Our team plays in a kid-size humanoid soccer league and needs a new field player: a two-legged robot that plays by itself.
Our own small mechanical workshop will build one a year.

1. It walks forwards, backwards and sideways on indoor carpet, turns, dribbles and kicks the ball forwards.
2. Standing straight, it is at most 850 mm high, 300 mm wide and 200 mm deep. It weighs no more than 3 kg.
3. It plays for half an hour on one charge, drawing 30 W on average. It runs on 7.4 V, like our other robots. A helper must be able to change the battery at the field with one hand tool.
4. It carries our handheld computer, 122 x 72 x 15 mm, with the screen in view. The computer has a CompactFlash slot in its top edge for our camera card, 42.8 mm wide, with an M12 x 0.5 lens of 150 degrees. Both must come out without disturbing arms or legs.
5. The computer's own battery is charged in place, from an adapter with a 5.5 x 2.1 mm plug.
6. It sees a ball at its toes and the goal ahead at the same time.
7. It can carry another 0.5 kg of equipment in its body.
8. It falls often, in every direction, and must survive that on carpet.
9. A helper behind it can cut the power to all drives at once.
10. It wears a number card of 114 x 87 mm on its chest and on its back. Body and limbs are mainly black.
11. The workshop mills and cuts metal and can buy printed parts. It has no moulds or press tools and does not work carbon fibre. One technician assembles the robot.

**Design reasoning**

**What the legs must hold**

The worst steady load is standing on one leg. I budget about 1.05 kg for trunk, head and arms and 0.75 kg for each leg, so 2.55 kg in all, and 3.05 kg with the extra equipment. The stance hip then carries the trunk 56 mm to one side and the free leg 119 mm away: 1.05 x 9.81 x 0.056 + 0.75 x 9.81 x 0.119 = 1.45 N m. The extra 0.5 kg adds 0.27 N m.

The knee sets the size of the robot. With the knee bent 60 degrees, it lies half a thigh's length ahead of the load line. About 2.5 kg rides above it with the equipment on board. At the full 850 mm height a thigh would be about 160 mm long, and the knee would need 25 N x 0.08 m = 2.0 N m. That is the whole stall torque of the 85 g hobby servo I want to use. With 140 mm links it needs 1.75 N m. I choose 140 mm for thigh and shank, and the robot comes out 740 mm high.

**Which joints to drive**

Each leg gets hip roll, hip pitch, knee, ankle pitch, ankle roll and toe. Each arm gets two shoulder joints and an elbow. That makes 18.

I consider a hip yaw joint for turning. It would add two servos, 170 g before any brackets, and lengthen the hip. I leave it out and let the robot turn by slipping on its soles. The price is twist in the leg tubes, which I have to brace for.

A rigid foot would be simpler than a driven toe, but it can roll off only over its front edge, 110 mm ahead of the ankle. A hinge 64 mm ahead brings that point back and lets the toe push. With the whole 3.05 kg on its tip, the toe needs 30 N x 0.046 m = 1.4 N m. Its servo stalls at 1.85 N m. The ankle gives out first: that load, 110 mm ahead, asks 3.3 N m of its 2.0. The gait must keep the full weight within 67 mm.

The arms only swing. One held straight out takes at most 0.128 kg x 9.81 x 0.1 m = 0.13 N m, so 28 g servos of 0.64 N m will do.

**A servo between two cheeks**

A link hung on a servo's horn alone would load the short output bearing with every sideways moment. I therefore put a ball bearing behind each servo, opposite its horn, and make the next link a fork. A 2 N m cross moment becomes a pair of forces of about 41 N on the cheeks, 48.5 mm apart.

With the 85 g servo, horn hub, case, back plate and bearing need a 47 mm gap. That is the inside of a 50 mm tube with 1.5 mm walls, so thigh and shank are 50 x 30 tubes in 6063-T6, milled so that both ends of the thigh and the lower end of the shank become forks. A folded sheet bracket would also make a fork, but as an open section it is soft in twist. The tubes have large windows, so a 3 mm diagonal stays in the front and rear walls of each.

Four 2 mm spring pins carry the torque from horn to cheek: 2 N m / (4 x 7.5 mm) = 67 N each, or 22 MPa on the 1.5 mm wall. Two M2 bolts only hold the horn on.

At hip and ankle two servos cross. Intersecting axes would make the control simpler, but two cases 22 mm thick can't share one place. I stack them with their axes 24 mm apart, which leaves a 2 mm web for the milled holder between them. The same holder serves at the hip, upside down. The knee servo sits in the top of the shank, which leaves the thigh free for that leg's controller board.

**Feet that don't touch**

Each sole is 122 mm wide. Centred under the ankle, the two would leave less than 1 mm between them. I move them 11 mm outward, which gives a 23 mm gap and 267 mm over both feet. The plates are 2 mm 7075-T6, cut flat with broad windows. The ankle's roll axis lies 28 mm above the floor: at 25 degrees of roll the servo's lug dips 23 mm below the axis, and the sole's top is 26 mm below it.

**A trunk round the computer**

The 114 mm card asks for a trunk 115 mm wide. A 115 x 60 mm tube, 228 mm tall, holds the computer behind a 60 mm wide opening, which is narrower than the 72 mm case and so retains it. The card goes below the opening. I mill the walls to a truss, with a star of struts in front and behind and a zigzag in each side. A panelled box would need many joints, and for one robot a year milling time matters less than a stiff, square frame.

The pelvis is a 50 x 40 tube laid across the hips. Its front and rear walls are the cheeks of both hip forks, and the cells lie through its middle. Two glued ribs keep a blow on the cells' caps from racking it.

The camera stands in the computer's slot, under the chin, with its lens tilted down 30 degrees. A turning neck would need another drive, and a lens of 150 degrees should take in toes and goal without one. The head is hollowed foam. Neck and head lift off as one after four screws; then the camera pulls out and a ribbon draws up the computer.

**How the pieces are made**

With one robot a year, nothing gets a mould or press tool: tubes and bar are milled, plates cut from sheet, two caps and two neck supports printed in PA12. Small arm cheeks are routed from phenolic laminate. Black fabric, taped on, covers trunk and limbs and peels off for repairs. Servos, horns, bearings, cells and fasteners are bought.

**Power and leads**

Two 2.8 Ah lithium-polymer cells in series give 7.4 V and can deliver 30 A. A 25 A fuse and a 40 A switch on the back come first, then feeds fused at 10, 10 and 4 A for legs and arms. Each servo socket has its own resettable fuse.

Where leads cross a joint, they have a loop of wire, held on both sides and passing near the axis. The hip roll loop has 60 mm of wire where the range asks for 51 mm.

**Assembly**

I build each leg from the sole upward, horn side first. The bearing goes in last from outside and is bonded in its seat. The trunk frame goes on the pelvis first, on two angles. Then the legs are hung in the pelvis and the arms lowered in from above. Computer, camera and head follow, then cells and covers.

**Check against the brief**

- Walking, dribbling, kicking: to be tested. Turning relies on the soles slipping on the carpet, also to be tested.
- Size: met, 740 mm high of 850, 267 mm wide of 300 and about 180 mm deep of 200.
- Mass: met. I aim at 2.25 kg; my estimate piece by piece is 2.54 kg of the 3 kg allowed, before the open changes. To be weighed.
- Half an hour at 30 W: met by the cells; the hips' heat is another matter, below. Cells of 2 Ah, 74 mm long, would give 7.4 V x 2 Ah = 14.8 Wh, or 29.6 minutes with no reserve. I take 2.8 Ah cells, 104 mm long, and make each cap 15 mm deeper for them. With a fifth left in them, to spare them, that gives 7.4 V x 2.8 Ah x 0.8 = 16.6 Wh or 33 minutes.
- Battery change: to be tested. Two screws under the rear flap, for one 2 mm hex key, free the cap, and the main plugs are behind a hatch. The thermistors' sockets sit up to 35 mm above it, on the inner side of the power board, and are hard to reach. Each thermistor lead therefore has a second plug, in line behind the hatch, with slack to come out through it.
- Computer and camera: met. The 60 mm opening shows the 54 mm wide screen, and the four screws hold no arm or leg.
- Charging in place: met, by a 5.5 x 2.1 mm socket on the back.
- View: to be tested. The toes lie about 54 degrees off the lens axis, inside its 75, if the sensor's short side uses the full angle. If it doesn't, the lens must tilt further down: toes and horizon are 84 degrees apart. The front apron, 39 mm ahead of the trunk, stays only just behind the line from lens to toe tips.
- Extra 0.5 kg: missed, for want of a mount and of cooler hips. Anything beyond standing on both feet is also to be tested. On one leg the hip roll servo then holds 1.7 of its 2.0 N m. The trunk has no mount for the equipment yet. It needs one, in a place still to be worked out.
- Falls: missed while lens and shoulders are bare and the leg tubes too weak in twist; the rest is to be tested. Each cell cap has a 12 mm foam bumper, for a fall on the back or the belly. Without one, the front cap would land bare, 10 mm ahead of the head. In front, the camera's lens stands out about 5 mm past the head and has no guard. The shoulders have no foam either, and I expect a sideways blow much above 500 N to bend the frame. The shoulders need foam that keeps the blow below that, and the lens a guard that lands first and stays out of its view. Whether foam thick enough for this stays within the 300 mm width and clear of the raised arms must still be checked.
- Power cut: met, one switch on the back cuts all three feeds. There are no brakes, so the robot folds up.
- Cards and colour: met, 114 x 87 mm cards on chest and back, black fabric on trunk and limbs.
- Workshop: met. Metal is milled or cut, and one 0.8 mm cradle bent by hand. One technician can handle 2.54 kg.

Heat is the weakest point. I rate the leg servos at a third of stall, 0.67 N m, for lasting load, and the hip exceeds that on every single-leg stance. It can do so for seconds only, so a full half hour must be tried with the servos' temperature watched. Steady walking with the equipment loads each hip half the time, which heats it like a constant 1.7 x √0.5 = 1.2 N m. The hip roll servos must be rated for that, at some cost in weight, but limited to the present 2.0 N m: at a stall torque of 3 x 1.2 = 3.6 N m, they could twist the tube of a folded leg whose foot is caught. Whether such servos fit the 47 mm gap must still be checked. Knees bent 60 degrees at every step would also reach 1.75 x √0.5 = 1.2 N m, so the gait must keep them straighter, by an angle still to be worked out. I also expect a leg tube to yield if someone wrenches the foot of a folded leg with more than about 2 N m. A fall can do that too, so the tubes need stronger diagonals, still to be sized.

**Five changes still to make**

None of these five changes is in the model that follows: equipment mount, shoulder foam, lens guard, hip servos and stronger leg tubes. Each answers a need in the brief, so all hold up its release.

design.py (build123d, millimetres) builds the pieces and their assembly, and ends with product, the parts list, where each made piece names the folder of its shop programs. Its other words: bodies: what moves as one, the first standing still; joins: how the copies of a body hold; joints: a tree, each at 0 in the pose drawn; cables: drawn only; order: each copy with the way it comes from, and how far; show: about six seconds of the product at work; bends: pressed aside as the other moves; yearly: how many are made in a year; spec: the ratings, loads, sizes and flows of such a product; drives: what moves each axis; tools: tool points with their payload; balances: it walks, flies, swims or balances. Part 1 of 4:

FILE: design.py
"""A 740 mm soccer biped with 18 servo joints and driven toes."""
import math
from functools import cache

from build123d import *

# Each link is drawn standing straight, x to the robot's left, -y forward, z up. Handed pieces are drawn for the left side.

# ---------------------------------------------------------------- skeleton
HEIGHT = 740
HIP_X = 56  # middle to hip roll axis
CROSS_X, CROSS_Z = 7, 24  # roll axis to the leg's middle and to the pitch axis, at hip and ankle
LEG = 140  # thigh and shank alike
ANKLE_Z = 28  # floor to ankle roll axis
TOE_X, TOE_Y, TOE_Z = -0.5, 64, 22  # toe joint's middle: beside and ahead of the ankle, above the floor
SHOULDER_X, SHOULDER_Y, SHOULDER_Z = 96, 7, 223  # from the middle of the hip roll axes
SHOULDER_RISE = 7  # roll axis above pitch axis
UPPER_ARM, FOREARM = 90, 146
HIP_Z = ANKLE_Z + 2 * CROSS_Z + 2 * LEG

# The ranges are limits in the controller
AXES = {
    "hip roll": ((-15, 35), -6, 2),
    "hip pitch": ((-30, 70), 21, 25),
    "knee": ((0, 110), 14, 82),
    "ankle pitch": ((-50, 50), 11, 2),
    "ankle roll": ((-25, 25), 15, 0),
    "toe": ((0, 90), 0, 88),
    "shoulder pitch": ((-70, 70), 3, 3),
    "shoulder roll": ((0, 90), 3, 4),
    "elbow": ((0, 110), 15, 4),
}

# ---------------------------------------------------------------- screws
CLEAR = {1.6: 1.8, 2: 2.2, 2.2: 2.4, 2.5: 2.7, 3: 3.2, 8: 8.4}
PITCH = {1.6: 0.35, 2: 0.4, 2.5: 0.45, 3: 0.5, 4: 0.7}
SUNK_HEAD = {2: 4.5, 2.5: 5.6}  # ISO 10642
BUTTON_HEAD = {3: (5.7, 1.65), 4: (7.6, 2.2)}  # ISO 7380
PAN_HEAD = {1.6: (3.2, 1.3), 2: (4, 1.6), 2.2: (4.2, 1.8), 2.5: (5, 2.1)}  # ISO 7045, ISO 7049
NUT = {2: (4, 1.6), 2.5: (5, 2), 8: (13, 4)}  # ISO 4032; M8 x 1 to ISO 4035
THIN_NUT_H, WASHER_D, WASHER_T = 1, 5, 0.3  # M2, ISO 4035 and ISO 7089
PIN_D, PIN_L, PIN_WALL, PIN_SLOT = 2, 4, 0.4, 0.25  # slotted spring pin, ISO 8752
CLINCH_HOLE, CLINCH_SHANK, CLINCH_D, CLINCH_H = 4.2, 0.9, 6.3, 1.5  # self-clinching nut M3
BLIND_THREAD, BLIND_DRILL = 5.5, 7.5  # depths of a blind M2 hole
SLOT = (3.8, 2.4)  # for M2 in bent sheet
# Screws into metal, and nuts, are set with a medium-strength thread locker.

# ---------------------------------------------------------------- what holds the leads
TIE_W, TIE_T, TIE_HEAD = 2.5, 1, (5, 4.7, 3.6)  # cable tie 2.5 x 100
TIE_SPAN, TIE_BUNDLES = 8.4, {"Lead tie": 1.4, "Loom tie": 2.8}  # drawn tight round one or two layers of wires, at one width
TIE_HOLES = [(s * (TIE_SPAN + TIE_T) / 2, 0) for s in (-1, 1)]
TIE_PAD, TIE_PAD_R, TIE_SLOT = (16, 6.5), 2.5, (12, 4)  # of the wall round a tie's two holes; in the cloth over them
MOUNT_W, MOUNT_BASE, MOUNT_GAP, MOUNT_BRIDGE = 13, 1.2, 1.2, (7.4, 6.5)  # self-adhesive tie mount


# ---------------------------------------------------------------- servos: z along the output from the case's top, the long end toward -x
class LegServo:
    near, far, width, height = 10.5, 30.5, 22, 35.5
    collar, collar_h, spline, spline_top, teeth, screw = 12, 1.5, 5.9, 5, 25, 3
    lug_top, lug_under, lug_width, lug_end, lug_hole = -8, -10.5, 18, 3.2, 3.4
    lug_x, lug_y = (14, -34), (-5, 5)  # standard servo lugs, 48 x 10
    case_screws, case_thread = [(x, y) for x in (7.5, -27.5) for y in (-8, 8)], 2
    cap = -12  # the case screws pass through base and middle, and hold in the cap from here on
    plate, boss, boss_d, land_d = 1.2, 4.5, 7.5, 5.4  # back plate
    bore, race, bearing_w, flange_d, flange = 4, 10, 4, 11.6, 0.8  # bearing MF104ZZ
    horn_face, cheek = 5.3, 1.5  # where the fork's cheek begins, and its thickness
    lead = 4  # the lead leaves so far above the case's bottom


class ToeServo(LegServo):
    near, far, width, height = 10, 30, 21, 33
    horn_face, cheek = 6, 2


class ArmServo:
    near, far, width, height = 7.5, 24.5, 15, 26
    collar, collar_h, spline, spline_top, teeth, screw = 9, 1, 4.8, 4, 21, 2
    lug_top, lug_under, lug_width, lug_end, lug_hole = -6, -8, 8, 3, 2.2
    lug_x, lug_y = (10.5, -27.5), (0,)
    case_screws, case_thread = [(5, -5), (5, 5)], 1.6
    cap = -9.5
    plate, boss, boss_d, land_d = 1.2, 4.1, 6, 4.2  # back plate
    bore, race, bearing_w, flange_d, flange = 3, 8, 3, 9.2, 0.6  # bearing MF83ZZ
    horn_face, cheek = 5, 2
    lead = 3.5


GLUE_GAP = 0.05  # on a bearing seat's diameter, for retaining compound
CAP_ROOF = 3  # over the case screws' threads


def fork(servo):
    """Width between a fork's cheeks: the horn meets one, and the rear bearing's flange lies on the outside of the other."""
    return servo.horn_face + servo.height + servo.boss + servo.bearing_w - servo.flange - servo.cheek


def seat_d(servo):
    """The rear bearing's seat."""
    return servo.race + GLUE_GAP


def case_top(servo):
    """From the fork's middle to the servo's top."""
    return fork(servo) / 2 - servo.horn_face


HORN_D, HORN_T, HORN_HUB, HORN_CIRCLE = 28, 2.5, 9, 15
TOE_HORN_D, TOE_HORN_T, TOE_HORN_PILOT = 20, 3, 1.5
ARM_HORN_D, ARM_HORN_HUB, ARM_HORN_CIRCLE = 16, 7.5, 11
HORN_GAP = 0.3  # hub above the servo's collar
PILOT_PLAY, LEAD_IN = 0.1, 0.3

# ---------------------------------------------------------------- legs
WALL, TUBE_R = LegServo.cheek, 1.5  # all rectangular tubes
TUBE_W, TUBE_D = 50, 30
CHEEK_R = 10.5
RAIL, WINDOW_R = 3.5, 3.5  # what the windows leave along a tube's corners
FORK_TAPER = 24  # a cheek has its full width so far from its axis
KNEE_X = LegServo.horn_face  # the shank stands so far outside the thigh
THIGH_FRONT, THIGH_REAR = (-121, -24), (-112, -32)  # ends of these walls
THIGH_BOARD_Z = -62
HIP_MOUNT_X, HIP_MOUNT_Y = 14, 8  # tie mounts on the hip pitch servo's end and underside
LEG_STRUT = 3  # a diagonal in the front and in the rear wall of thigh and shank
THIGH_R, THIGH_FRONT_R = 9, 5  # in the side windows and where the rear wall runs out into the cheeks; where the front wall does at the hip
THIGH_FRONT_NODES = (-117.5, -30.5)  # heights of the braced field's ends
THIGH_REAR_WINDOW = (-105.5, -36)  # for the board and its plugs
THIGH_REAR_NODES = [(-23, -42), (17, -108)]  # the diagonal passes between the plugs and clears the board's nuts
THIGH_TIES = {"hip": (0, -40), "knee": (-16, -108.8), "shank": (16, -108.8)}  # in the rear wall
THIGH_SIDE_WINDOWS = [(-118, -69), (-66, -22)]
SHANK_TOP, SHANK_SLANT = 19, (16, -14)  # top of the inner wall; the front wall's slanted edge, inner and outer end
SHANK_SHOULDER = (10, 8)  # the inner wall's top narrows to this half width, at the rear from this height
SHANK_FRONT_END, SHANK_REAR = -106, (-106, -28)
SHANK_FRONT_NODES = (-103.5, -30.5)  # heights of the braced field's ends
SHANK_REAR_WINDOWS = [(-102, -90), (-83.5, -32)]
SHANK_REAR_NODES = [(-23, -30.5), (23, -86)]  # the diagonal passes between the two ties
SHANK_TIES = {"knee": (0, -34.5), "ankle": (0, -86.8)}  # in the rear wall
SHANK_INNER_WINDOWS, SHANK_OUTER_WINDOW = [(-102, -73), (-69, -40)], (-102, -30.5)
SHANK_TOP_WINDOW, KNEE_WINDOW_W, KNEE_WINDOW = (-28, -16), 17, (-28, -10)
ANKLE_WINDOW_W, ANKLE_WINDOW, ANKLE_LEAD_Z = 14, (-124, -106), -116  # in the outer wall; the grommet in the inner one
POST_W, POST_T, POST_END = 6, 5, 8  # posts of the cross holder
BACK_PLATE_WINDOWS = [(-24.5, -5.5, -8, 8), (-40, -10, -5.5, 5.5)]
HOLDER_WINDOWS = [(16, (15, -7)), (10, (-1, -6)), (9, (3, -21)), (8, (4, 5))]

# ---------------------------------------------------------------- feet
SOLE_T = 2
SOLE_X, SOLE_W = 11, 122  # the plates' middle lies outside the ankle
SOLE_HEEL, SOLE_FRONT = 46, -62
HEEL_R, SOLE_FRONT_R, SOLE_RIM, SOLE_WINDOW_R = 53, 16, 10, 6
SOLE_BAR, SOLE_SPINE = (-12, -3), 35
SOLE_SPINE_WINDOWS = [(-11, 11, 25, 36), (-5, 11, -52, -27)]
FOOT_TUBE_H, FOOT_FORK_L = 40, 32
FOOT_SCREWS = [(x, y) for x in (-10, 10) for y in (-17, 17)]
FOOT_FORK_WINDOW, FOOT_HEEL_WINDOW = (20, 22), (-7, 7, -20.5, -12)
TOE_GAP, TOE_L, TOE_FRONT_R, TOE_CORNER_R, TOE_HEEL_R, TOE_RIM, TOE_WINDOW_R = 1, 46, 140, 26, 5, 9, 3.5
ANGLE_T, TOE_ANGLE_W, TOE_ANGLE_H = ToeServo.cheek, 13, 35  # toe brackets, from aluminium angle
TOE_PAD, TOE_PAD_SCREWS = 8, (5.5, 10.2)  # length of a bracket's two feet; screws from its inner face
TOE_PAD_REAR, TOE_PAD_FRONT = -5.5, {"horn": -34, "bearing": -40.5}
TOE_TIP_H, TOE_WINDOW_D, TOE_WINDOW_AT = 3.5, 8, (-17, -11)
TOE_CRADLE_T, TOE_CRADLE_R, TOE_CRADLE_SCREWS = 5, 19, (9, 25)
TOE_CRADLE_WINDOW, TOE_CRADLE_WINDOWS = 5, [(y, -15) for y in (1.5, 17, 32)]
TOE_MOUNT, TOE_MOUNT_TURN = (-3, -60), 30  # tie mount on the toe servo; its lead crosses the instep at this angle
CRADLE_PLAY, CRADLE_R = 0.4, 2  # round a servo's case

# ---------------------------------------------------------------- pelvis and trunk
PELVIS_TOP, PELVIS_H = 19, 40
PELVIS_KEEL, PELVIS_NECK, PELVIS_SHELF = 28, (38, -6), 25  # half widths of its lower part
PELVIS_WINDOW, PELVIS_LEAD_WINDOW, PELVIS_TOP_WINDOWS = (38, 33), 26, [(-8, 8, 36), (15, 22.5, 36), (26.5, 42, 25)]
PELVIS_TIE, PELVIS_HIP_WINDOW = (40, 11), (-1, 7.5)  # in the rear wall; under it in both walls
RIB_T, RIB_POST, RIB_STRUT, RIB_GLUE, RIB_CORNER = 1.5, 4.5, 3, 0.05, 1  # a bulkhead on each side of the cells
BUMPER_T = 12  # foam on each cap; it gives 8 mm at about 0.7 kN
CELL_W, CELL_L, CELL_T, CELL_R = 43, 104, 8.5, 2
CELL_PLAY, CELL_PAD = 2, 2
CAP_PLAY, CAP_FIT, CAP_END, CAP_FLANGE, CAP_FLANGE_T = 0.5, 0.2, 2, 2, 3  # caps over the cells' ends
CAP_SCREW_X, CAP_SCREW_Z, CAP_EAR_W = 19, 6.5, 8
CELL_LEAD_Y, CAP_SLOT = 32, (4.5, 11)  # where the leads leave a cell's side; their slot's width and length
END_PAD_SIZE, END_PAD_SQUEEZED = (30, 12), 1.5  # foam in each cap
TRUNK_W, TRUNK_D, TRUNK_TOP = 115, 60, 247
TRUNK_RAIL, STRUT_R, STRUT_PAD = 4, 3, 8  # corner rails, the diagonals' roots, the pad round a screw
FRONT_STRUT, REAR_STRUT, SIDE_STRUT, CHEST_STRUT = 7, 6, 6, 3  # the stars bear a grip of 95 N, a side strut 55 N
TRUNK_FRONT_BAY, TRUNK_SIDE_BAY, TRUNK_SIDE_STRUTS = (18.5, 135), (31, 193), 4  # heights of the braced fields' nodes
CHEST_POST, CHEST_NODES, CHEST_WINDOWS = 4, (139, 182.5), [(189, 203), (217.5, 239)]  # beside the handheld; the shoulder cradles are screwed between the windows
TRUNK_NAPE_WINDOWS = [(-53.5, 53.5, 219, 239), (-44, 44, 219, 243), (8.5, 21, 201, 215), (30.5, 39.5, 201, 215)]  # mirrored; over and in the band that carries the shoulders
SWITCH_POST, SWITCH_NODES, TRUNK_HUB = 17.5, (164, 198.5), 22  # the braced fields beside the switch; where a star's struts meet
TRUNK_SIDE_WINDOWS = [(-26, -16.5, 213, 242), (1, 25.5, 195, 209), (-6.5, 6.5, 22.5, 30.5)]
ARM_NOTCH_W, ARM_NOTCH_Z = 39, 213
ARM_LEAD_Y, ARM_LEAD_Z = -10, 201
GROMMET_HOLE, GROMMET_BORE, GROMMET_D, GROMMET_LIP = 14, 10, 18, 2
WAIST_LEG, WAIST_T, WAIST_L, WAIST_PITCH, WAIST_HOLE, WAIST_WINDOW = 14, 3, 30, 22, 9, 8  # waist angles
PDA_W, PDA_H, PDA_T, PDA_TOP, PDA_R = 72, 122, 15, 246, 8
SCREEN_W, SCREEN_H, SCREEN_TOP, SCREEN_T = 54, 72, 237, 1
BROW_W, BROW_Z, BROW_RISE, BROW_SEAM = 58, 238, 3, 0.4  # the arched seam over the screen
KEYS_Z, KEY_W, KEY_H, KEY_X, PAD_W, PAD_H = 151, 11, 5.5, 16.5, 17, 13
CHEST_W, CHEST_Z = 60, (142, 242)  # the opening in front of the handheld
PDA_CRADLE_T, PDA_CRADLE_TOP, PDA_CRADLE_W, PDA_PLAY = 0.8, 191, 98, 0.5
PDA_SCREWS = [(x, z) for x in (-44, 44) for z in (134.5, 185)]
PDA_TAB_X, PDA_TAB_L, PDA_CRADLE_WAIST = (12, 26), 13, (4, 140, 176)
PAD_T, PAD_SQUEEZED, PAD_SIZE, PAD_Z = 4, 3, (40, 9), 183.5  # soft foam behind the handheld, about 25 N
RIBBON_W, RIBBON_TAPED, RIBBON_FREE = 15, 40, 35  # draws the handheld out
SWITCH_Z, SWITCH_CUT, SWITCH_BEZEL, SWITCH_DEPTH, SWITCH_TAB, SWITCH_TABS = 180, (28.5, 22), (31, 25, 2), 15, 7, 10
JACK_Z, JACK_THREAD, JACK_FLANGE, JACK_BODY, JACK_PLUG = 207, (8, 8), (10, 2), (6.5, 13), (5.5, 2.1, 10)  # DC socket 5.5 x 2.1, M8 x 1
NECK_T, NECK_W, NECK_FRONT_W, NECK_REAR, NECK_NOTCH = 1.5, 106, 80, 22, 15
NECK_SCREW_X, NECK_SCREW_Y, NECK_WAIST = 49, 17, (44, 9)
NECK_WINDOWS = [(26, 43, 8, 18), (32, 40, -13, 4), (25, 34, -23, -15)]
NECK_STUD = (36, -26)  # holds down the collar's cloth, on the left only
NECK_BAR_W, NECK_BAR_H, NECK_BAR_END, NECK_BAR_WAIST = 5, 5, (9, 7), (13, 2.5)
SUPPORT_X, SUPPORT_WALL, SUPPORT_FLOOR, SUPPORT_BOSS = 22, 1, 1.5, (5.5, 6)
TONGUE_Y, TONGUE_L, TONGUE_T = (-15, 2), 18, 1.5  # reaches into the head
SUPPORT_ROWS = [(0, 16, -26, 6), (11.5, 16, -25.5, 6), (29, 14, -22, 6)]  # height, width, front, rear
SUPPORT_SCREW_X, SUPPORT_SCREW_Y, SUPPORT_PILOT = 28, (-10, 0), 1.7
CF_W, CF_T, CF_Y, CF_DEPTH = 42.8, 3.3, -20, 30  # CompactFlash type I
CAMERA_Z, CAMERA_D, CAMERA_W, CAMERA_TILT, CAMERA_NOSE = 268, 18, 40, 30, 12
S_MOUNT, S_PITCH = 12, 0.5  # S-mount, M12 x 0.5
HOLDER_THREAD, LENS_THREAD, BACK_FOCUS, SENSOR_WELL = 11, 15, 5, 9  # in the camera; on the lens; from the lens to the sensor; the opening over it
LOCK_RING_D, LOCK_RING_L, LOCK_RING_CHAMFER, FOCUS_TRAVEL = 20, 4, 0.5, 3  # the lens can be screwed so far in from where it is drawn
LENS_D, LENS_L, LENS_DOME = 29, 8, 5
HEAD_D, HEAD_Z, CORE_D, CORE_BORE = 91, (278, 374), 64, 14
CORE_L, HEAD_HOLLOW_D, HEAD_HOLLOW = 15, 80, (TONGUE_L, 88)  # the head is hollowed between the tongues and the core
EYE_D, EYE_X, EYE_Z, EYE_T, EYE_DOME, EYE_SINK, PUPIL_D = 22, 17.5, 346, 1, 3.5, 0.6, 13
NOSE_W, NOSE_Z = 17, (317, 336)
MOUTH_W, MOUTH_Z, MOUTH_TOP, MOUTH_BOTTOM, MOUTH_END = 48, 312, 305, 294, 4
FILM = 0.5

# ---------------------------------------------------------------- arms
ARM_T = ArmServo.cheek
BRACKET_T, BRACKET_TOP, BRACKET_W, BRACKET_WEB, BRACKET_END, BRACKET_DROP = ArmServo.cheek, 17, 30, 13, 9, 7
BRACKET_FLANGE, BRACKET_POST, BRACKET_POST_END, BRACKET_FILLET = 59.5, 6, 3.5, 3.5
ARM_CRADLE_T, ARM_CRADLE_BAR, ARM_CRADLE_FOOT, ARM_CRADLE_SCREWS = 5, 14, -5, (-9.5, -20.5)
ARM_CRADLE_WINDOW, STAY_FOOT, STAY_END = 6.5, 6, -24
SHOULDER_MOUNT, TRUNK_MOUNT = (-13, 3), (-18.5, 183.5)  # tie mounts under the roll servo and on the computer cradle's side
ARM_CRADLE_POST, ARM_CRADLE_LEG, ARM_CRADLE_FRONT_SCREWS = 5.5, (-17.5, -7.5), (-10, -15)  # in front of the servo, and on to the trunk's front wall
ARM_W, ARM_TAB_W, ARM_TAB_TOP, ARM_TOP, ARM_CHEEK_END = 24, 12, {"horn": 11, "bearing": 14}, 5, -23
ARM_BLOCK_Z, ARM_BLOCK_H, ARM_BLOCK_X, ARM_BLOCK_Y = -18.5, 5, 3.5, 5.5
SPINE_W, SPINE_ELBOW_W, SPINE_SLOT_W, SPINE_SLOTS, SPINE_TIE_Z = 26, 20.5, 12, [(-57.5, -49.5), (-42.5, -24)], -46
FOREARM_R, HAND_W = 8, 12
ELBOW_BLOCK_Z, ELBOW_BLOCK_H, ELBOW_BLOCK_D, ELBOW_BLOCK_X, ELBOW_BLOCK_Y = -20.5, 5, 11, 5, (-2.5, 2.5)
FOREARM_FRONT_TOP, FOREARM_SLANT, FOREARM_FRONT_X, WRIST = -17.5, (-24, -32), 3.5, -120
FOREARM_SLOT_W, FOREARM_SLOTS = 6.5, [(-108, -74), (-70, -36)]
CLEAT_LEG, CLEAT_L, CLEAT_HOLE, CLEAT_Z = 10, 8, 6.5, -113
SPREADER_NOTCH, SPREADER_WEB = 18, 4.5

# ---------------------------------------------------------------- covers
CLOTH, SEAM = 0.3, 0.3
BAND_H = 15
THIGH_COVER_TOP, SHANK_COVER_SIDE, SHANK_RIM = -20, -38, 1.5  # the rim of the slant stays bare
APRON_W, APRON_CROTCH, APRON_SHOULDER = 156, (72, -51), 20
APRON_LINE, APRON_R = [(0, 34), (0, 13), (-38.5, 5), (-38.5, -38), (-30.5, -59)], (8, 8, 50)  # forward of the trunk, height; radii
REAR_APRON_LINE, REAR_APRON_R = [(0, 34), (0, 13), (-38.5, 5), (-38.5, -30), (-27, -59)], (8, 8, 50)  # both hang over a bumper
CARD_W, CARD_H, CARD_T, CARD_CORNER, CARD_Z, REAR_CARD_Z = 114, 87, 0.3, 5, 53, 78
ARM_COVER_W, ARM_COVER_TOP, ARM_COVER_END, ARM_COVER_D, ARM_COVER_R = 26.5, 4, -103, (46, 20.5), 2
ARM_COVER_OUTER, ARM_COVER_INNER, ARM_COVER_ELBOW = -12, -36, -78  # where its side walls end
FOREARM_COVER_X, SHOULDER_COVER_Z, SHOULDER_COVER_END, SHOULDER_COVER_FLOOR = 1.5, -8.5, -16, -21
TOP_FLAP, TOP_R = 242, 3
CELL_HATCH_W, CELL_HATCH_Z = 50, (41, 68)  # in the back, for the cells' plugs

# ---------------------------------------------------------------- boards
BOARD_T, BOARD_R, SPACER_L, SPACER_D = 1, 2, 3.5, 4.5
CONTROLLER, CONTROLLER_HOLES = (42, 76), (34, 68)
SERVO_SOCKETS = [(x, y) for y in (-26.5, -19.5, -12.5, -5.5) for x in (-13.5, 13.5)]
POWER_SOCKET, CAN_SOCKETS, SERIAL_SOCKET, SENSOR_SOCKET = (0, 32), [(-15.5, 25.5), (15.5, 25.5)], (-14.5, 2), (0, -33.8)
SENSOR, SENSOR_HOLES, SENSOR_PLUG = (30, 32), (23, 25), (0, 11.5)
POWER, POWER_HOLES, POWER_Z = (56, 68), (48, 60), 95
CELL_SOCKETS, FEED_SOCKETS, SWITCH_PADS = [(-9, -26.5), (9, -26.5)], [(-14, 28.5), (14, 28.5), (0, 28.5)], [(-3.6, -1.5), (3.6, -1.5)]
THERMISTOR_SOCKETS = [(-23.5, -1), (-23.5, 8)]
SOCKET_H, XT60_T, SUPPLY_VOLTS = 9.5, 8.2, 7.4  # a plugged socket's height; an XT60's thickness; two cells


# ---------------------------------------------------------------- sketches
def grid(pitch):
    return [(x * pitch[0] / 2, y * pitch[1] / 2) for x in (-1, 1) for y in (-1, 1)]


def ring(d, count=4, start=45):
    return [(d / 2 * math.cos(a), d / 2 * math.sin(a)) for a in (math.radians(start + 360 * k / count) for k in range(count))]


def patch(u0, u1, v0, v1, r=0):
    """A rectangle by its edges."""
    with BuildSketch() as sketch:
        with Locations(((u0 + u1) / 2, (v0 + v1) / 2)):
            RectangleRounded(abs(u1 - u0), abs(v1 - v0), r) if r else Rectangle(abs(u1 - u0), abs(v1 - v0))
    return sketch.sketch


def ladder(width, spans, r=WINDOW_R):
    """Windows of one width, one above the other."""
    return [patch(-width / 2, width / 2, *span, r) for span in spans]


def outline(*points):
    """A polygon that faces up, whichever way round it is given."""
    turn = sum(a[0] * b[1] - a[1] * b[0] for a, b in zip(points, points[1:] + points[:1]))
    with BuildSketch() as sketch:
        Polygon(*(points if turn > 0 else points[::-1]), align=None)
    return sketch.sketch


def cheek(centre, r, *base):
    """A round end about an axis, with tangents to the first and last of the base points, which run anticlockwise."""
    def touch(point, side):
        du, dv = point[0] - centre[0], point[1] - centre[1]
        a = math.atan2(dv, du) + side * math.acos(r / math.hypot(du, dv))
        return centre[0] + r * math.cos(a), centre[1] + r * math.sin(a)

    with BuildSketch() as sketch:
        with BuildLine():
            sides = Polyline(touch(base[0], -1), *base, touch(base[-1], 1))
            TangentArc(sides @ 1, sides @ 0, tangent=sides % 1)
        make_face()
    return sketch.sketch


def hollow(w, d, r, wall):
    """The section of a tube; w, d and r are its outside."""
    with BuildSketch() as sketch:
        RectangleRounded(w, d, r)
        if r > wall:
            RectangleRounded(w - 2 * wall, d - 2 * wall, r - wall, mode=Mode.SUBTRACT)
        else:
            Rectangle(w - 2 * wall, d - 2 * wall, mode=Mode.SUBTRACT)
    return sketch.sketch


def wrapped(w, d, r):
    """The section of cloth round a core of w by d, closed at the rear."""
    with BuildSketch() as sketch:
        add(hollow(w + 2 * CLOTH, d + 2 * CLOTH, r + CLOTH, CLOTH))
        add(patch(-SEAM / 2, SEAM / 2, 0, d), mode=Mode.SUBTRACT)
    return sketch.sketch


def discs(d, points):
    with BuildSketch() as sketch:
        with Locations(*points):
            Circle(d / 2)
    return sketch.sketch


def around(centres, points):
    return [(u + a, v + b) for u, v in centres for a, b in points]


HORN_PINS, HORN_BOLTS = ring(HORN_CIRCLE), ring(HORN_CIRCLE, 2, 0)


def horn_holes(*centres):
    """At each centre: the pilot for a leg horn's hub, holes for four spring pins that take its torque, and two for the bolts that hold it on."""
    return [discs(HORN_HUB + PILOT_PLAY, centres), discs(PIN_D, around(centres, HORN_PINS)), discs(CLEAR[2], around(centres, HORN_BOLTS))]


def tie_holes(centres):
    return discs(CLEAR[3], around(centres, TIE_HOLES))


def tie_wall(windows, ties, nodes=()):
    """A leg tube's rear windows, less a pad for each cable tie and a strut from node to node, and the ties' holes."""
    w, h = TIE_PAD
    with BuildSketch() as sketch:
        add(ladder(TUBE_W - 2 * RAIL, windows, 0))
        add([patch(x - w / 2, x + w / 2, z - h / 2, z + h) for x, z in ties if z > windows[-1][1] - h], mode=Mode.SUBTRACT)
        for a, b in zip(nodes, nodes[1:]):
            SlotCenterPoint((Vector(a) + Vector(b)) / 2, b, LEG_STRUT, mode=Mode.SUBTRACT)
        fillet(sketch.vertices(), TIE_PAD_R)
        add(tie_holes(ties))
    return sketch.sketch


def bearing_seat(servo):
    """Through a cheek from its outside, with a lead-in."""
    r = seat_d(servo) / 2
    CounterSinkHole(r, r + LEAD_IN, servo.cheek, 90)


def bay(strut, *nodes, pads=(), r=STRUT_R):
    """The window between struts of one width that run from node to node; pads are (diameter, place), round screws and hubs."""
    with BuildSketch() as sketch:
        add(outline(*nodes))
        offset(amount=-strut / 2 - r, kind=Kind.INTERSECTION)
        for d, at in pads:
            add(discs(d + 2 * r, [at]), mode=Mode.SUBTRACT)
        offset(amount=r)
    return sketch.sketch


def splined(servo, play=0):
    """The section of an output spline."""
    tip, root = servo.spline / 2 + play, servo.spline * 0.45 + play
    steps = 2 * servo.teeth
    return outline(*[((root if k % 2 else tip) * math.cos(2 * math.pi * k / steps), (root if k % 2 else tip) * math.sin(2 * math.pi * k / steps)) for k in range(steps)])


def at_x(x):
    """A plane for (y, z) sketches that extrudes toward +x."""
    return Plane.YZ.offset(x)


def at_y(y):
    """A plane for (x, z) sketches that extrudes toward -y."""
    return Plane.XZ.offset(-y)


def at_z(z):
    return Plane.XY.offset(z)


def facing(origin, z_dir, x_dir=None):
    return Plane(origin, x_dir=x_dir, z_dir=z_dir).location


def right_hand(left, about=Plane.YZ):
    """The right-hand twin of a left-hand piece."""
    with BuildPart() as part:
        add(left)
        mirror(about=about, mode=Mode.REPLACE)
    return part.part


X, Y, Z = Vector(1, 0, 0), Vector(0, 1, 0), Vector(0, 0, 1)
SIDE = TUBE_W / 2 - WALL  # inner faces of a leg tube
FACE = TUBE_D / 2 - WALL
SOLE_TOP = SOLE_T - ANKLE_Z
TOE_TOP = SOLE_T - TOE_Z
TOE_FORK, ARM_FORK = fork(ToeServo) / 2, fork(ArmServo) / 2
TOE_CRADLE_X = TOE_X - case_top(ToeServo) - ToeServo.lug_top - TOE_CRADLE_T / 2
TOE_PLATE_X = SOLE_X - TOE_X
PELVIS_BOTTOM = PELVIS_TOP - PELVIS_H
CELL_FLOOR = PELVIS_BOTTOM + WALL + CELL_PAD
CELL_WINDOW, CELL_Z = (CELL_W + 2 * CELL_PLAY, CELL_PAD + 2 * CELL_T + CELL_PLAY), CELL_FLOOR + CELL_T
CAP_DEPTH = (CELL_L - TUBE_W) / 2 + END_PAD_SQUEEZED
TRUNK_SIDE, TRUNK_FACE = TRUNK_W / 2 - WALL, TRUNK_D / 2 - WALL
WAIST_SCREWS = [(TRUNK_SIDE - WAIST_HOLE, y * WAIST_PITCH / 2) for y in (-1, 1)]
PDA_BOTTOM, PDA_BACK = PDA_TOP - PDA_H, PDA_T - TRUNK_FACE
NECK_TOP = TRUNK_TOP + NECK_T
SHOULDER_FORK_X = BRACKET_FLANGE - ARM_FORK  # middle of the shoulder pitch fork
ARM_CRADLE_X = SHOULDER_FORK_X + case_top(ArmServo) + ArmServo.lug_under - ARM_CRADLE_T / 2
STAY_X = SHOULDER_FORK_X + case_top(ArmServo) - ArmServo.height - ARM_CRADLE_T / 2
SPINE_X = case_top(ArmServo) + ArmServo.lug_top
FOREARM_FACE = ARM_T - FOREARM_R  # rear face of the forearm's front plate
THIGH_BOARD = facing((0, -FACE, THIGH_BOARD_Z), Y, -X)  # the wall's face under each board's middle
PELVIS_BOARD = facing((0, 0, PELVIS_TOP), Z, Y)
SENSOR_BOARD = facing((0, 0, PELVIS_TOP - WALL), -Z, -X)
POWER_BOARD = facing((0, TRUNK_FACE, POWER_Z), -Y, X)


def board_screws(board, holes):
    """Behind the wall that carries a board, each with z out of that wall."""
    return [board * facing((x, y, -WALL), -Z) for x, y in grid(holes)]


# ---------------------------------------------------------------- leg pieces
def thigh_front_windows():
    """Two beside the diagonal, and one under the rung that carries the board's lower screws."""
    x, (low, high), rung = TUBE_W / 2 - RAIL + LEG_STRUT / 2, THIGH_FRONT_NODES, THIGH_BOARD_Z - CONTROLLER_HOLES[1] / 2
    pads = [(STRUT_PAD, (s * CONTROLLER_HOLES[0] / 2, rung)) for s in (-1, 1)]
    fields = [[(-x, rung), (x, high), (-x, high)], [(-x, rung), (x, rung), (x, high)], [(-x, low), (x, low), (x, rung), (-x, rung)]]
    return [bay(LEG_STRUT, *nodes, pads=pads, r=TIE_PAD_R) for nodes in fields]


@cache
def make_left_thigh():
    """Forks at hip and knee; the horns sit on the inner wall, the bearings in the outer one. The diagonals close the tube against twist."""
    half, knee = TUBE_D / 2, (0, -LEG)
    with BuildPart() as part:
        with BuildSketch(at_z(CHEEK_R)):
            add(hollow(TUBE_W, TUBE_D, TUBE_R, WALL))
        extrude(amount=-LEG - 2 * CHEEK_R)
        with BuildSketch(at_x(0)):
            add(cheek((0, 0), CHEEK_R, (-half, -FORK_TAPER), (half, -FORK_TAPER)))
            add(patch(-half, half, THIGH_FRONT[0], -FORK_TAPER))
            add(cheek(knee, CHEEK_R, (half, THIGH_FRONT[0]), (-half, THIGH_FRONT[0])))
            add(ladder(TUBE_D - 2 * RAIL, THIGH_SIDE_WINDOWS, THIGH_R), mode=Mode.SUBTRACT)
        extrude(amount=TUBE_W, both=True, mode=Mode.INTERSECT)
        with BuildSketch(at_y(-FACE)):
            add(ladder(2 * SIDE, [(THIGH_FRONT[1], LEG)], THIGH_FRONT_R))
            add(ladder(2 * SIDE, [(-2 * LEG, THIGH_FRONT[0])]))
            add(thigh_front_windows())
        extrude(amount=WALL, mode=Mode.SUBTRACT)
        with BuildSketch(at_y(half)):
            add(ladder(2 * SIDE, [(THIGH_REAR[1], LEG), (-2 * LEG, THIGH_REAR[0])], THIGH_R))
            add(tie_wall([THIGH_REAR_WINDOW], THIGH_TIES.values(), THIGH_REAR_NODES))
        extrude(amount=WALL, mode=Mode.SUBTRACT)
        with Locations(*board_screws(THIGH_BOARD, CONTROLLER_HOLES)):
            CounterSinkHole(CLEAR[2] / 2, SUNK_HEAD[2] / 2, WALL, 90)
        with BuildSketch(at_x(-SIDE)):
            add(horn_holes((0, 0), knee))
        extrude(amount=-WALL, mode=Mode.SUBTRACT)
        with Locations(*[facing((TUBE_W / 2, *at), X) for at in ((0, 0), knee)]):
            bearing_seat(LegServo)
    return part.part


def make_right_thigh():
    return right_hand(make_left_thigh())


def above_slant(start):
    """What lies above the shank's slanted top edge, outward from x = start."""
    high, low = SHANK_SLANT
    return outline((start, high), (WINDOW_R - SIDE, high), (SIDE - WINDOW_R, low), (TUBE_W, low), (TUBE_W, LEG), (start, LEG))


def shank_front_windows():
    """One on each side of the diagonal."""
    x, (low, high) = TUBE_W / 2 - RAIL + LEG_STRUT / 2, SHANK_FRONT_NODES
    return [bay(LEG_STRUT, (-x, low), corner, (x, high), r=TIE_PAD_R) for corner in ((x, low), (-x, high))]


@cache
def make_left_shank():
    """The knee servo hangs on the inner wall; the slant lets the thigh's outer cheek pass. The diagonals close the tube against twist."""
    half, ankle, taper = TUBE_D / 2, (0, -LEG), FORK_TAPER - LEG
    narrow, rear = SHANK_SHOULDER
    with BuildPart() as part:
        with BuildSketch(at_z(SHANK_TOP)):
            add(hollow(TUBE_W, TUBE_D, TUBE_R, WALL))
        extrude(amount=-SHANK_TOP - LEG - CHEEK_R)
        with BuildSketch(at_x(0)):
            add(cheek(ankle, CHEEK_R, (half, taper), (half, rear), (narrow, SHANK_TOP), (-narrow, SHANK_TOP), (-half, SHANK_SLANT[0]), (-half, taper)))
            add(ladder(TUBE_D - 2 * RAIL, [*SHANK_INNER_WINDOWS, (SHANK_TOP_WINDOW[0], SHANK_TOP_WINDOW[1] - WALL)]), mode=Mode.SUBTRACT)
        extrude(amount=TUBE_W, both=True, mode=Mode.INTERSECT)
        with BuildSketch(at_y(0)):
            add(above_slant(-SIDE))
            add(ladder(2 * SIDE, [(-2 * LEG, SHANK_FRONT_END)]))
        extrude(amount=TUBE_D, both=True, mode=Mode.SUBTRACT)
        with BuildSketch(at_y(half)):
            add(ladder(2 * SIDE, [(SHANK_REAR[1], LEG)]))
            add(tie_wall(SHANK_REAR_WINDOWS, SHANK_TIES.values(), SHANK_REAR_NODES))
        extrude(amount=WALL, mode=Mode.SUBTRACT)
        with BuildSketch(at_y(-FACE)) as window:
            edge, (low, high) = TUBE_W / 2 - RAIL, SHANK_TOP_WINDOW
            add(outline((-edge, low), (edge, low), (edge, high - RAIL), (-edge, SHANK_SLANT[0] - 2 * RAIL + WALL)))
            fillet(window.vertices(), WINDOW_R)
            add(shank_front_windows())
        extrude(amount=WALL, mode=Mode.SUBTRACT)
        with BuildSketch(at_x(-SIDE)):
            add(horn_holes(ankle))
            add(discs(LegServo.collar + PILOT_PLAY, [(0, 0)]))
            add(discs(CLEAR[3], [(0, z) for z in LegServo.lug_x]))
            add([discs(GROMMET_HOLE, [(0, ANKLE_LEAD_Z)]), *ladder(KNEE_WINDOW_W, [KNEE_WINDOW])])
        extrude(amount=-WALL, mode=Mode.SUBTRACT)
        with BuildSketch(at_x(SIDE)):
            add([*ladder(TUBE_D - 2 * RAIL, [SHANK_OUTER_WINDOW]), *ladder(ANKLE_WINDOW_W, [ANKLE_WINDOW])])
        extrude(amount=WALL, mode=Mode.SUBTRACT)
        with Locations(facing((TUBE_W / 2, *ankle), X)):
            bearing_seat(LegServo)
    return part.part


def make_right_shank():
    return right_hand(make_left_shank())


@cache
def make_left_cross_holder():
    """As it stands in the ankle, about the roll axis: a web between the two servos and a post under each lug."""
    s = LegServo
    web, seat = s.width / 2, case_top(s) + s.lug_under
    roll = [(-x - POST_W / 2, -x + POST_W / 2, seat - POST_T, seat) for x in s.lug_x]
    pitch = [(CROSS_X - seat, CROSS_X - seat + POST_T, y - POST_W / 2, y + POST_W / 2) for y in s.lug_x]
    (x0, _, y0, y1), (_, x1, _, _), (u0, u1, _, v1), (_, _, v0, _) = *roll, *pitch
    with BuildPart() as part:
        with BuildSketch(at_z(web)):
            add(outline((x0, y0), (u0, v0), (u1, v0), (x1, y0), (x1, y1), (u1, v1), (u0, v1), (x0, y1)))
            add([discs(d, [at]) for d, at in HOLDER_WINDOWS], mode=Mode.SUBTRACT)
        extrude(amount=CROSS_Z - s.width)
        with BuildSketch(at_z(web)):
            add([patch(*post) for post in roll])
        extrude(amount=-web - POST_END)
        with BuildSketch(at_z(CROSS_Z - web)):
            add([patch(*post) for post in pitch])
        extrude(amount=web + POST_END)
        with BuildSketch(at_y(seat)):
            add(discs(3, [(-x, z) for x in s.lug_x for z in s.lug_y]))
        extrude(amount=POST_T, mode=Mode.SUBTRACT)
        with BuildSketch(at_x(CROSS_X - seat)):
            add(discs(3, [(y, CROSS_Z + z) for y in s.lug_x for z in s.lug_y]))
        extrude(amount=POST_T, mode=Mode.SUBTRACT)
    return part.part


def make_right_cross_holder():
    return right_hand(make_left_cross_holder())


def back_plate(servo, end, *windows):
    """Lies on a servo's back, z away from it; its boss carries the rear bearing's inner ring."""
    half = min(servo.width, ToeServo.width) / 2
    with BuildPart() as part:
        with BuildSketch():
            add(patch(-end, min(servo.near, ToeServo.near), -half, half, 2))
            add(discs(CLEAR[servo.case_thread], servo.case_screws), mode=Mode.SUBTRACT)
            for window in windows:
                add(patch(*window, WINDOW_R), mode=Mode.SUBTRACT)
        extrude(amount=servo.plate)
        for d, top in ((servo.boss_d, servo.boss - 0.5), (servo.land_d, servo.boss)):
            with BuildSketch():
                Circle(d / 2)
            extrude(amount=top)
        Hole(servo.bore / 2)
    return part.part


def make_leg_back_plate():
    return back_plate(LegServo, ToeServo.far, *BACK_PLATE_WINDOWS)


def make_arm_back_plate():
    return back_plate(ArmServo, ArmServo.near)


def sleeve(d, bore, length):
    with BuildPart() as part:
        with BuildSketch():
            Circle(d / 2)
            Circle(bore / 2, mode=Mode.SUBTRACT)
        extrude(amount=length)
    return part.part


def make_lug_spacer():
    """A bar on a pair of the knee servo's lugs, with M3 threads for them and, between these, for the screw through the shank."""
    with BuildPart() as part:
        with BuildSketch():
            Rectangle(POST_W, 2 * POST_END)
            add(discs(3, [(0, y) for y in (0, *LegServo.lug_y)]), mode=Mode.SUBTRACT)
        extrude(amount=-LegServo.lug_top)
    return part.part


def make_board_spacer():
    return sleeve(SPACER_D, CLEAR[2], SPACER_L)


# ---------------------------------------------------------------- foot pieces
def make_foot_fork():
    """A slice of tube about the ankle roll axis: bearing in front, horn behind."""
    half, floor = FOOT_FORK_L / 2, SOLE_TOP + WALL
    with BuildPart() as part:
        with BuildSketch(at_x(0)):
            with Locations((0, SOLE_TOP + FOOT_TUBE_H / 2)):
                add(hollow(TUBE_W, FOOT_TUBE_H, TUBE_R, WALL))
        extrude(amount=half, both=True)
        with BuildSketch(at_y(0)):
            add(cheek((0, 0), CHEEK_R, (-half, floor + WALL), (-half, SOLE_TOP), (half, SOLE_TOP), (half, floor + WALL)))
        extrude(amount=TUBE_W, both=True, mode=Mode.INTERSECT)
        with BuildSketch(at_z(SOLE_TOP)):
            RectangleRounded(*FOOT_FORK_WINDOW, WINDOW_R)
            add(discs(CLEAR[2.5], FOOT_SCREWS))
        extrude(amount=WALL, mode=Mode.SUBTRACT)
        with BuildSketch(at_y(TUBE_W / 2)):
            add([*horn_holes((0, 0)), patch(*FOOT_HEEL_WINDOW, WINDOW_R)])
        extrude(amount=WALL, mode=Mode.SUBTRACT)
        with Locations(facing((0, -TUBE_W / 2, 0), -Y)):
            bearing_seat(LegServo)
    return part.part


def sole_shape(inset):
    with BuildSketch() as sketch:
        add(patch(SOLE_X - SOLE_W / 2 + inset, SOLE_X + SOLE_W / 2 - inset, SOLE_FRONT + inset, SOLE_HEEL - inset))
        fillet(sketch.vertices().group_by(Axis.Y)[-1], HEEL_R - inset)
        if not inset:
            fillet(sketch.vertices().group_by(Axis.Y)[0], SOLE_FRONT_R)
    return sketch.sketch


@cache
def make_left_sole():
    with BuildSketch() as windows:
        r = SOLE_WINDOW_R
        add(sole_shape(SOLE_RIM + r))
        add([patch(-SOLE_W, SOLE_W, SOLE_BAR[0] - r, SOLE_BAR[1] + r), patch(-SOLE_SPINE / 2 - r, SOLE_SPINE / 2 + r, -SOLE_W, SOLE_W)], mode=Mode.SUBTRACT)
        offset(amount=r)
    with BuildPart() as part:
        with BuildSketch():
            add(sole_shape(0))
            add([windows.sketch, *[patch(*window, WINDOW_R) for window in SOLE_SPINE_WINDOWS]], mode=Mode.SUBTRACT)
            RectangleRounded(*FOOT_FORK_WINDOW, WINDOW_R, mode=Mode.SUBTRACT)
        extrude(amount=SOLE_T)
        with Locations(*[facing((x, y, 0), (0, 0, -1)) for x, y in FOOT_SCREWS + [(TOE_CRADLE_X, y - TOE_Y) for y in TOE_CRADLE_SCREWS]]):
            CounterSinkHole(CLEAR[2.5] / 2, SUNK_HEAD[2.5] / 2, counter_sink_angle=90)
    return part.part


def make_right_sole():
    return right_hand(make_left_sole())


def toe_screws(kind):
    """Where the inner (horn) or outer (bearing) bracket is screwed to the left toe plate."""
    side = -1 if kind == "horn" else 1
    return [(side * (TOE_FORK + x), y) for x in TOE_PAD_SCREWS for y in (TOE_PAD_REAR, TOE_PAD_FRONT[kind])]


def toe_shape(inset, heel_r):
    with BuildSketch() as sketch:
        with Locations((TOE_PLATE_X, TOE_FRONT_R - TOE_L)):
            Circle(TOE_FRONT_R - inset)
        add(patch(TOE_PLATE_X - SOLE_W / 2 + inset, TOE_PLATE_X + SOLE_W / 2 - inset, -TOE_FRONT_R, -TOE_GAP - inset), mode=Mode.INTERSECT)
        fillet(sketch.vertices().group_by(Axis.Y)[0], TOE_CORNER_R - inset)
        fillet(sketch.vertices().group_by(Axis.Y)[-1], heel_r)
    return sketch.sketch


@cache
def make_left_toe_plate():
    with BuildPart() as part:
        with BuildSketch():
            add(toe_shape(0, TOE_HEEL_R))
            add(toe_shape(TOE_RIM, TOE_WINDOW_R), mode=Mode.SUBTRACT)
        extrude(amount=SOLE_T)
        with Locations(*[facing((x, y, 0), (0, 0, -1)) for x, y in toe_screws("horn") + toe_screws("bearing")]):
            CounterSinkHole(CLEAR[2] / 2, SUNK_HEAD[2] / 2, counter_sink_angle=90)
    return part.part


def make_right_toe_plate():
    return right_hand(make_left_toe_plate())


@cache
def toe_bracket(kind):
    """An angle about the toe's axis, with two feet on the toe plate. It takes the horn's pilot and screws, or the bearing."""
    side = -1 if kind == "horn" else 1
    face, rear, front = side * TOE_FORK, TOE_PAD_REAR + TOE_PAD / 2, TOE_PAD_FRONT[kind] - TOE_PAD / 2
    with BuildPart() as part:
        with BuildSketch(at_x(face)):
            add(cheek((0, 0), CHEEK_R, (front, TOE_TOP + TOE_TIP_H), (front, TOE_TOP), (rear, TOE_TOP), (rear, TOE_TOP + TOE_TIP_H)))
            add(discs(TOE_WINDOW_D, [TOE_WINDOW_AT]), mode=Mode.SUBTRACT)
            if kind == "horn":
                add([discs(ToeServo.race, [(0, 0)]), discs(CLEAR[2], ring(HORN_CIRCLE))], mode=Mode.SUBTRACT)
        extrude(amount=side * ANGLE_T)
        if kind == "bearing":
            with Locations(facing((face + ANGLE_T, 0, 0), X)):
                bearing_seat(ToeServo)
        with BuildSketch(at_z(TOE_TOP)):
            add(patch(face, face + side * TOE_ANGLE_W, front, rear))
            add(patch(face + side * ANGLE_T, face + side * 2 * TOE_ANGLE_W, front + TOE_PAD, rear - TOE_PAD, WINDOW_R), mode=Mode.SUBTRACT)
            add(discs(2, toe_screws(kind)), mode=Mode.SUBTRACT)
        extrude(amount=ANGLE_T)
    return part.part


def make_left_toe_horn_bracket():
    return toe_bracket("horn")


def make_left_toe_bearing_bracket():
    return toe_bracket("bearing")


def make_right_toe_horn_bracket():
    return right_hand(toe_bracket("horn"))


def make_right_toe_bearing_bracket():
    return right_hand(toe_bracket("bearing"))

def make_toe_cradle():
    """Holds the toe servo by its lugs; its nose stays inside the toe plate's swing."""
    s = ToeServo
    floor = -s.width / 2 - CRADLE_PLAY
    with BuildPart() as part:
        with BuildSketch(at_x(0)):
            Circle(TOE_CRADLE_R)
            add(patch(-s.lug_x[0] - POST_W / 2, TOE_Y, TOE_TOP, POST_END), mode=Mode.INTERSECT)
            add(patch(TOE_Y + SOLE_FRONT + 1, POST_W / 2 - s.lug_x[1], TOE_TOP, POST_END))
            add(patch(-s.near - CRADLE_PLAY, s.far + CRADLE_PLAY, floor, TOE_Z, CRADLE_R), mode=Mode.SUBTRACT)
            add([discs(3, [(-x, z) for x in s.lug_x for z in s.lug_y]), discs(TOE_CRADLE_WINDOW, TOE_CRADLE_WINDOWS)], mode=Mode.SUBTRACT)
        extrude(amount=TOE_CRADLE_T / 2, both=True)
        with BuildSketch(at_z(TOE_TOP)):
            add(discs(2.5, [(0, y) for y in TOE_CRADLE_SCREWS]))
        extrude(amount=floor - TOE_TOP, mode=Mode.SUBTRACT)
    return part.part


# ---------------------------------------------------------------- pelvis and trunk pieces
def make_pelvis():
    """One tube across the hips: its front and rear walls are the cheeks of both hip forks, its floor the cells' shelf."""
    half, hips, (neck_x, neck_z) = TRUNK_W / 2, [(-HIP_X, 0), (HIP_X, 0)], PELVIS_NECK
    floor, roof = PELVIS_BOTTOM + WALL, PELVIS_TOP - WALL
    with BuildPart() as part:
        with BuildSketch(at_x(0)):
            with Locations((0, PELVIS_TOP - PELVIS_H / 2)):
                add(hollow(TUBE_W, PELVIS_H, TUBE_R, WALL))
        extrude(amount=HIP_X + CHEEK_R, both=True)
        with BuildSketch(at_y(0)):
            add(cheek(hips[1], CHEEK_R, (half, roof - WALL), (half, PELVIS_TOP), (0, PELVIS_TOP), (0, PELVIS_BOTTOM), (PELVIS_KEEL, PELVIS_BOTTOM), (PELVIS_KEEL, floor + WALL), (neck_x, neck_z)))
            add(patch(PELVIS_KEEL + 1, HIP_X - CHEEK_R - 1, *PELVIS_HIP_WINDOW, WINDOW_R), mode=Mode.SUBTRACT)
            mirror(about=Plane.YZ)
            add(ladder(CELL_WINDOW[0], [(floor, floor + CELL_WINDOW[1])], CELL_R), mode=Mode.SUBTRACT)
            add(ladder(PELVIS_LEAD_WINDOW, [(floor + CELL_WINDOW[1] + RAIL, roof - RAIL)]), mode=Mode.SUBTRACT)
            add(discs(CLINCH_HOLE, [(s * CAP_SCREW_X, CAP_SCREW_Z) for s in (-1, 1)]), mode=Mode.SUBTRACT)
        extrude(amount=TUBE_W, both=True, mode=Mode.INTERSECT)
        with BuildSketch(at_z(PELVIS_BOTTOM)):
            RectangleRounded(*PELVIS_WINDOW, WINDOW_R)
            add([patch(s * PELVIS_SHELF, s * HIP_X, -SIDE, SIDE, WINDOW_R) for s in (-1, 1)])
        extrude(amount=WALL, mode=Mode.SUBTRACT)
        with BuildSketch(at_z(roof)):
            add([patch(s * inner, s * outer, -depth / 2, depth / 2, WINDOW_R) for inner, outer, depth in PELVIS_TOP_WINDOWS for s in (-1, 1)])
            add(discs(CLEAR[2], grid(CONTROLLER_HOLES[::-1])))
            add(discs(CLEAR[3], [(s * x, y) for x, y in WAIST_SCREWS for s in (-1, 1)]))
        extrude(amount=WALL, mode=Mode.SUBTRACT)
        with Locations(*board_screws(SENSOR_BOARD, SENSOR_HOLES)):
            CounterSinkHole(CLEAR[2] / 2, SUNK_HEAD[2] / 2, WALL, 90)
        with BuildSketch(at_y(-SIDE)):
            add(horn_holes(*hips))
        extrude(amount=WALL, mode=Mode.SUBTRACT)
        with BuildSketch(at_y(TUBE_W / 2)):
            add(tie_holes([(s * PELVIS_TIE[0], PELVIS_TIE[1]) for s in (-1, 1)]))
        extrude(amount=WALL, mode=Mode.SUBTRACT)
        with Locations(*[facing((x, TUBE_W / 2, z), Y) for x, z in hips]):
            bearing_seat(LegServo)
    return part.part


def make_pelvis_rib():
    """A cross between two posts that fills the pelvis's tube behind the caps' flanges, so that a blow on a cap can't rack it. It stands on the shelf; y runs up."""
    half, top = SIDE - RIB_GLUE, PELVIS_H - 2 * WALL - RIB_GLUE
    x, high = half - RIB_POST + RIB_STRUT / 2, top - RIB_STRUT / 2
    hub, nodes = (0, (high + RIB_STRUT) / 2), [(x, RIB_STRUT), (x, high), (-x, high), (-x, RIB_STRUT)]
    with BuildPart() as part:
        with BuildSketch() as shape:
            add(patch(-half, half, 0, top))
            chamfer(shape.vertices(), RIB_CORNER)
            add([bay(RIB_STRUT, hub, a, b, r=CRADLE_R) for a, b in zip(nodes, nodes[1:])], mode=Mode.SUBTRACT)
            add(bay(RIB_STRUT, hub, nodes[-1], (-x, -top), (x, -top), nodes[0], r=CRADLE_R), mode=Mode.SUBTRACT)
        extrude(amount=RIB_T)
    return part.part


CAP_SCREWS = [(s * CAP_SCREW_X, CAP_SCREW_Z - CELL_Z) for s in (-1, 1)]


def make_cell_cap():
    """Guards and stops the cells' ends. It is piloted in the pelvis's window, and its flange passes a blow on to the wall; z runs out of that wall."""
    w, h = (size - 2 * CAP_FIT for size in CELL_WINDOW)
    slot_w, slot_l = CAP_SLOT
    with BuildPart() as part:
        with BuildSketch(at_z(-WALL)):
            RectangleRounded(w, h, CELL_R)
        extrude(amount=WALL + CAP_DEPTH + CAP_END)
        fillet(part.edges().group_by(Axis.Z)[-1], CAP_END - CAP_PLAY)
        chamfer(part.edges().group_by(Axis.Z)[0], LEAD_IN)
        with BuildSketch():
            add(patch(-w / 2 - CAP_FLANGE, w / 2 + CAP_FLANGE, -h / 2, h / 2 + CAP_FLANGE, CELL_R))
            add([patch(x - CAP_EAR_W / 2, x + CAP_EAR_W / 2, 0, y + CAP_EAR_W / 2, WINDOW_R) for x, y in CAP_SCREWS])
            add(discs(CLEAR[3] + CAP_FIT, CAP_SCREWS), mode=Mode.SUBTRACT)
        extrude(amount=CAP_FLANGE_T)
        with BuildSketch(at_z(CAP_DEPTH)):
            RectangleRounded(CELL_W + 2 * CAP_PLAY, 2 * (CELL_T + CAP_PLAY), CELL_R)
        extrude(amount=-CAP_DEPTH - WALL, mode=Mode.SUBTRACT)
        for s in (-1, 1):  # one cell's leads leave at each side
            with BuildSketch(at_x(0)):
                add(patch((s * CELL_T - slot_w) / 2, (s * CELL_T + slot_w) / 2, -slot_l, slot_l, CELL_R))
            extrude(amount=-s * CELL_W, mode=Mode.SUBTRACT)
    return part.part


def make_waist_angle():
    """Its heel is the origin, its legs run along -x and z."""
    places = (-WAIST_PITCH / 2, WAIST_PITCH / 2)
    with BuildPart() as part:
        with BuildSketch(at_y(0)):
            add([patch(-WAIST_LEG, 0, 0, WAIST_T), patch(-WAIST_T, 0, 0, WAIST_LEG)])
        extrude(amount=WAIST_L / 2, both=True)
        with Locations(*[(-WAIST_HOLE, y, WAIST_T) for y in places]):
            Hole(3 / 2, WAIST_T)
        with Locations(*[facing((0, y, WAIST_HOLE), (1, 0, 0)) for y in places]):
            Hole(2 / 2, WAIST_T)
        with Locations((-WAIST_HOLE + 0.5, 0, WAIST_T), facing((0, 0, WAIST_HOLE - 0.5), X)):
            Hole(WAIST_WINDOW / 2, WAIST_T)
    return part.part


# M2 countersunk screws in the trunk frame, each with z out of its wall
WAIST_SIDE_SCREWS = [facing((s * TRUNK_W / 2, y, PELVIS_TOP + WAIST_HOLE), (s, 0, 0)) for s in (1, -1) for _, y in WAIST_SCREWS]
PDA_CRADLE_SCREWS = [facing((x, -TRUNK_D / 2, z), (0, -1, 0), (1, 0, 0)) for x, z in PDA_SCREWS]
NECK_BAR_SCREWS = {k: [facing((s * NECK_SCREW_X, k * TRUNK_D / 2, TRUNK_TOP - NECK_BAR_END[1] / 2), (0, k, 0)) for s in (1, -1)] for k in (1, -1)}
SHOULDER_SCREWS = {s: [facing((s * x, TRUNK_D / 2, SHOULDER_Z + z), (0, 1, 0)) for x in (ARM_CRADLE_X, STAY_X) for z in ARM_CRADLE_SCREWS] for s in (1, -1)}
CHEST_SCREWS = {s: [facing((s * ARM_CRADLE_X, -TRUNK_D / 2, SHOULDER_Z + z), (0, -1, 0)) for z in ARM_CRADLE_FRONT_SCREWS] for s in (1, -1)}


def arm_openings(hole):
    """In the trunk's sides: room for the shoulder bracket's swing, and the hole for the arm's leads."""
    return [patch(SHOULDER_Y - ARM_NOTCH_W / 2, SHOULDER_Y + ARM_NOTCH_W / 2, ARM_NOTCH_Z, HEIGHT, 2 * WINDOW_R), discs(hole, [(ARM_LEAD_Y, ARM_LEAD_Z)])]
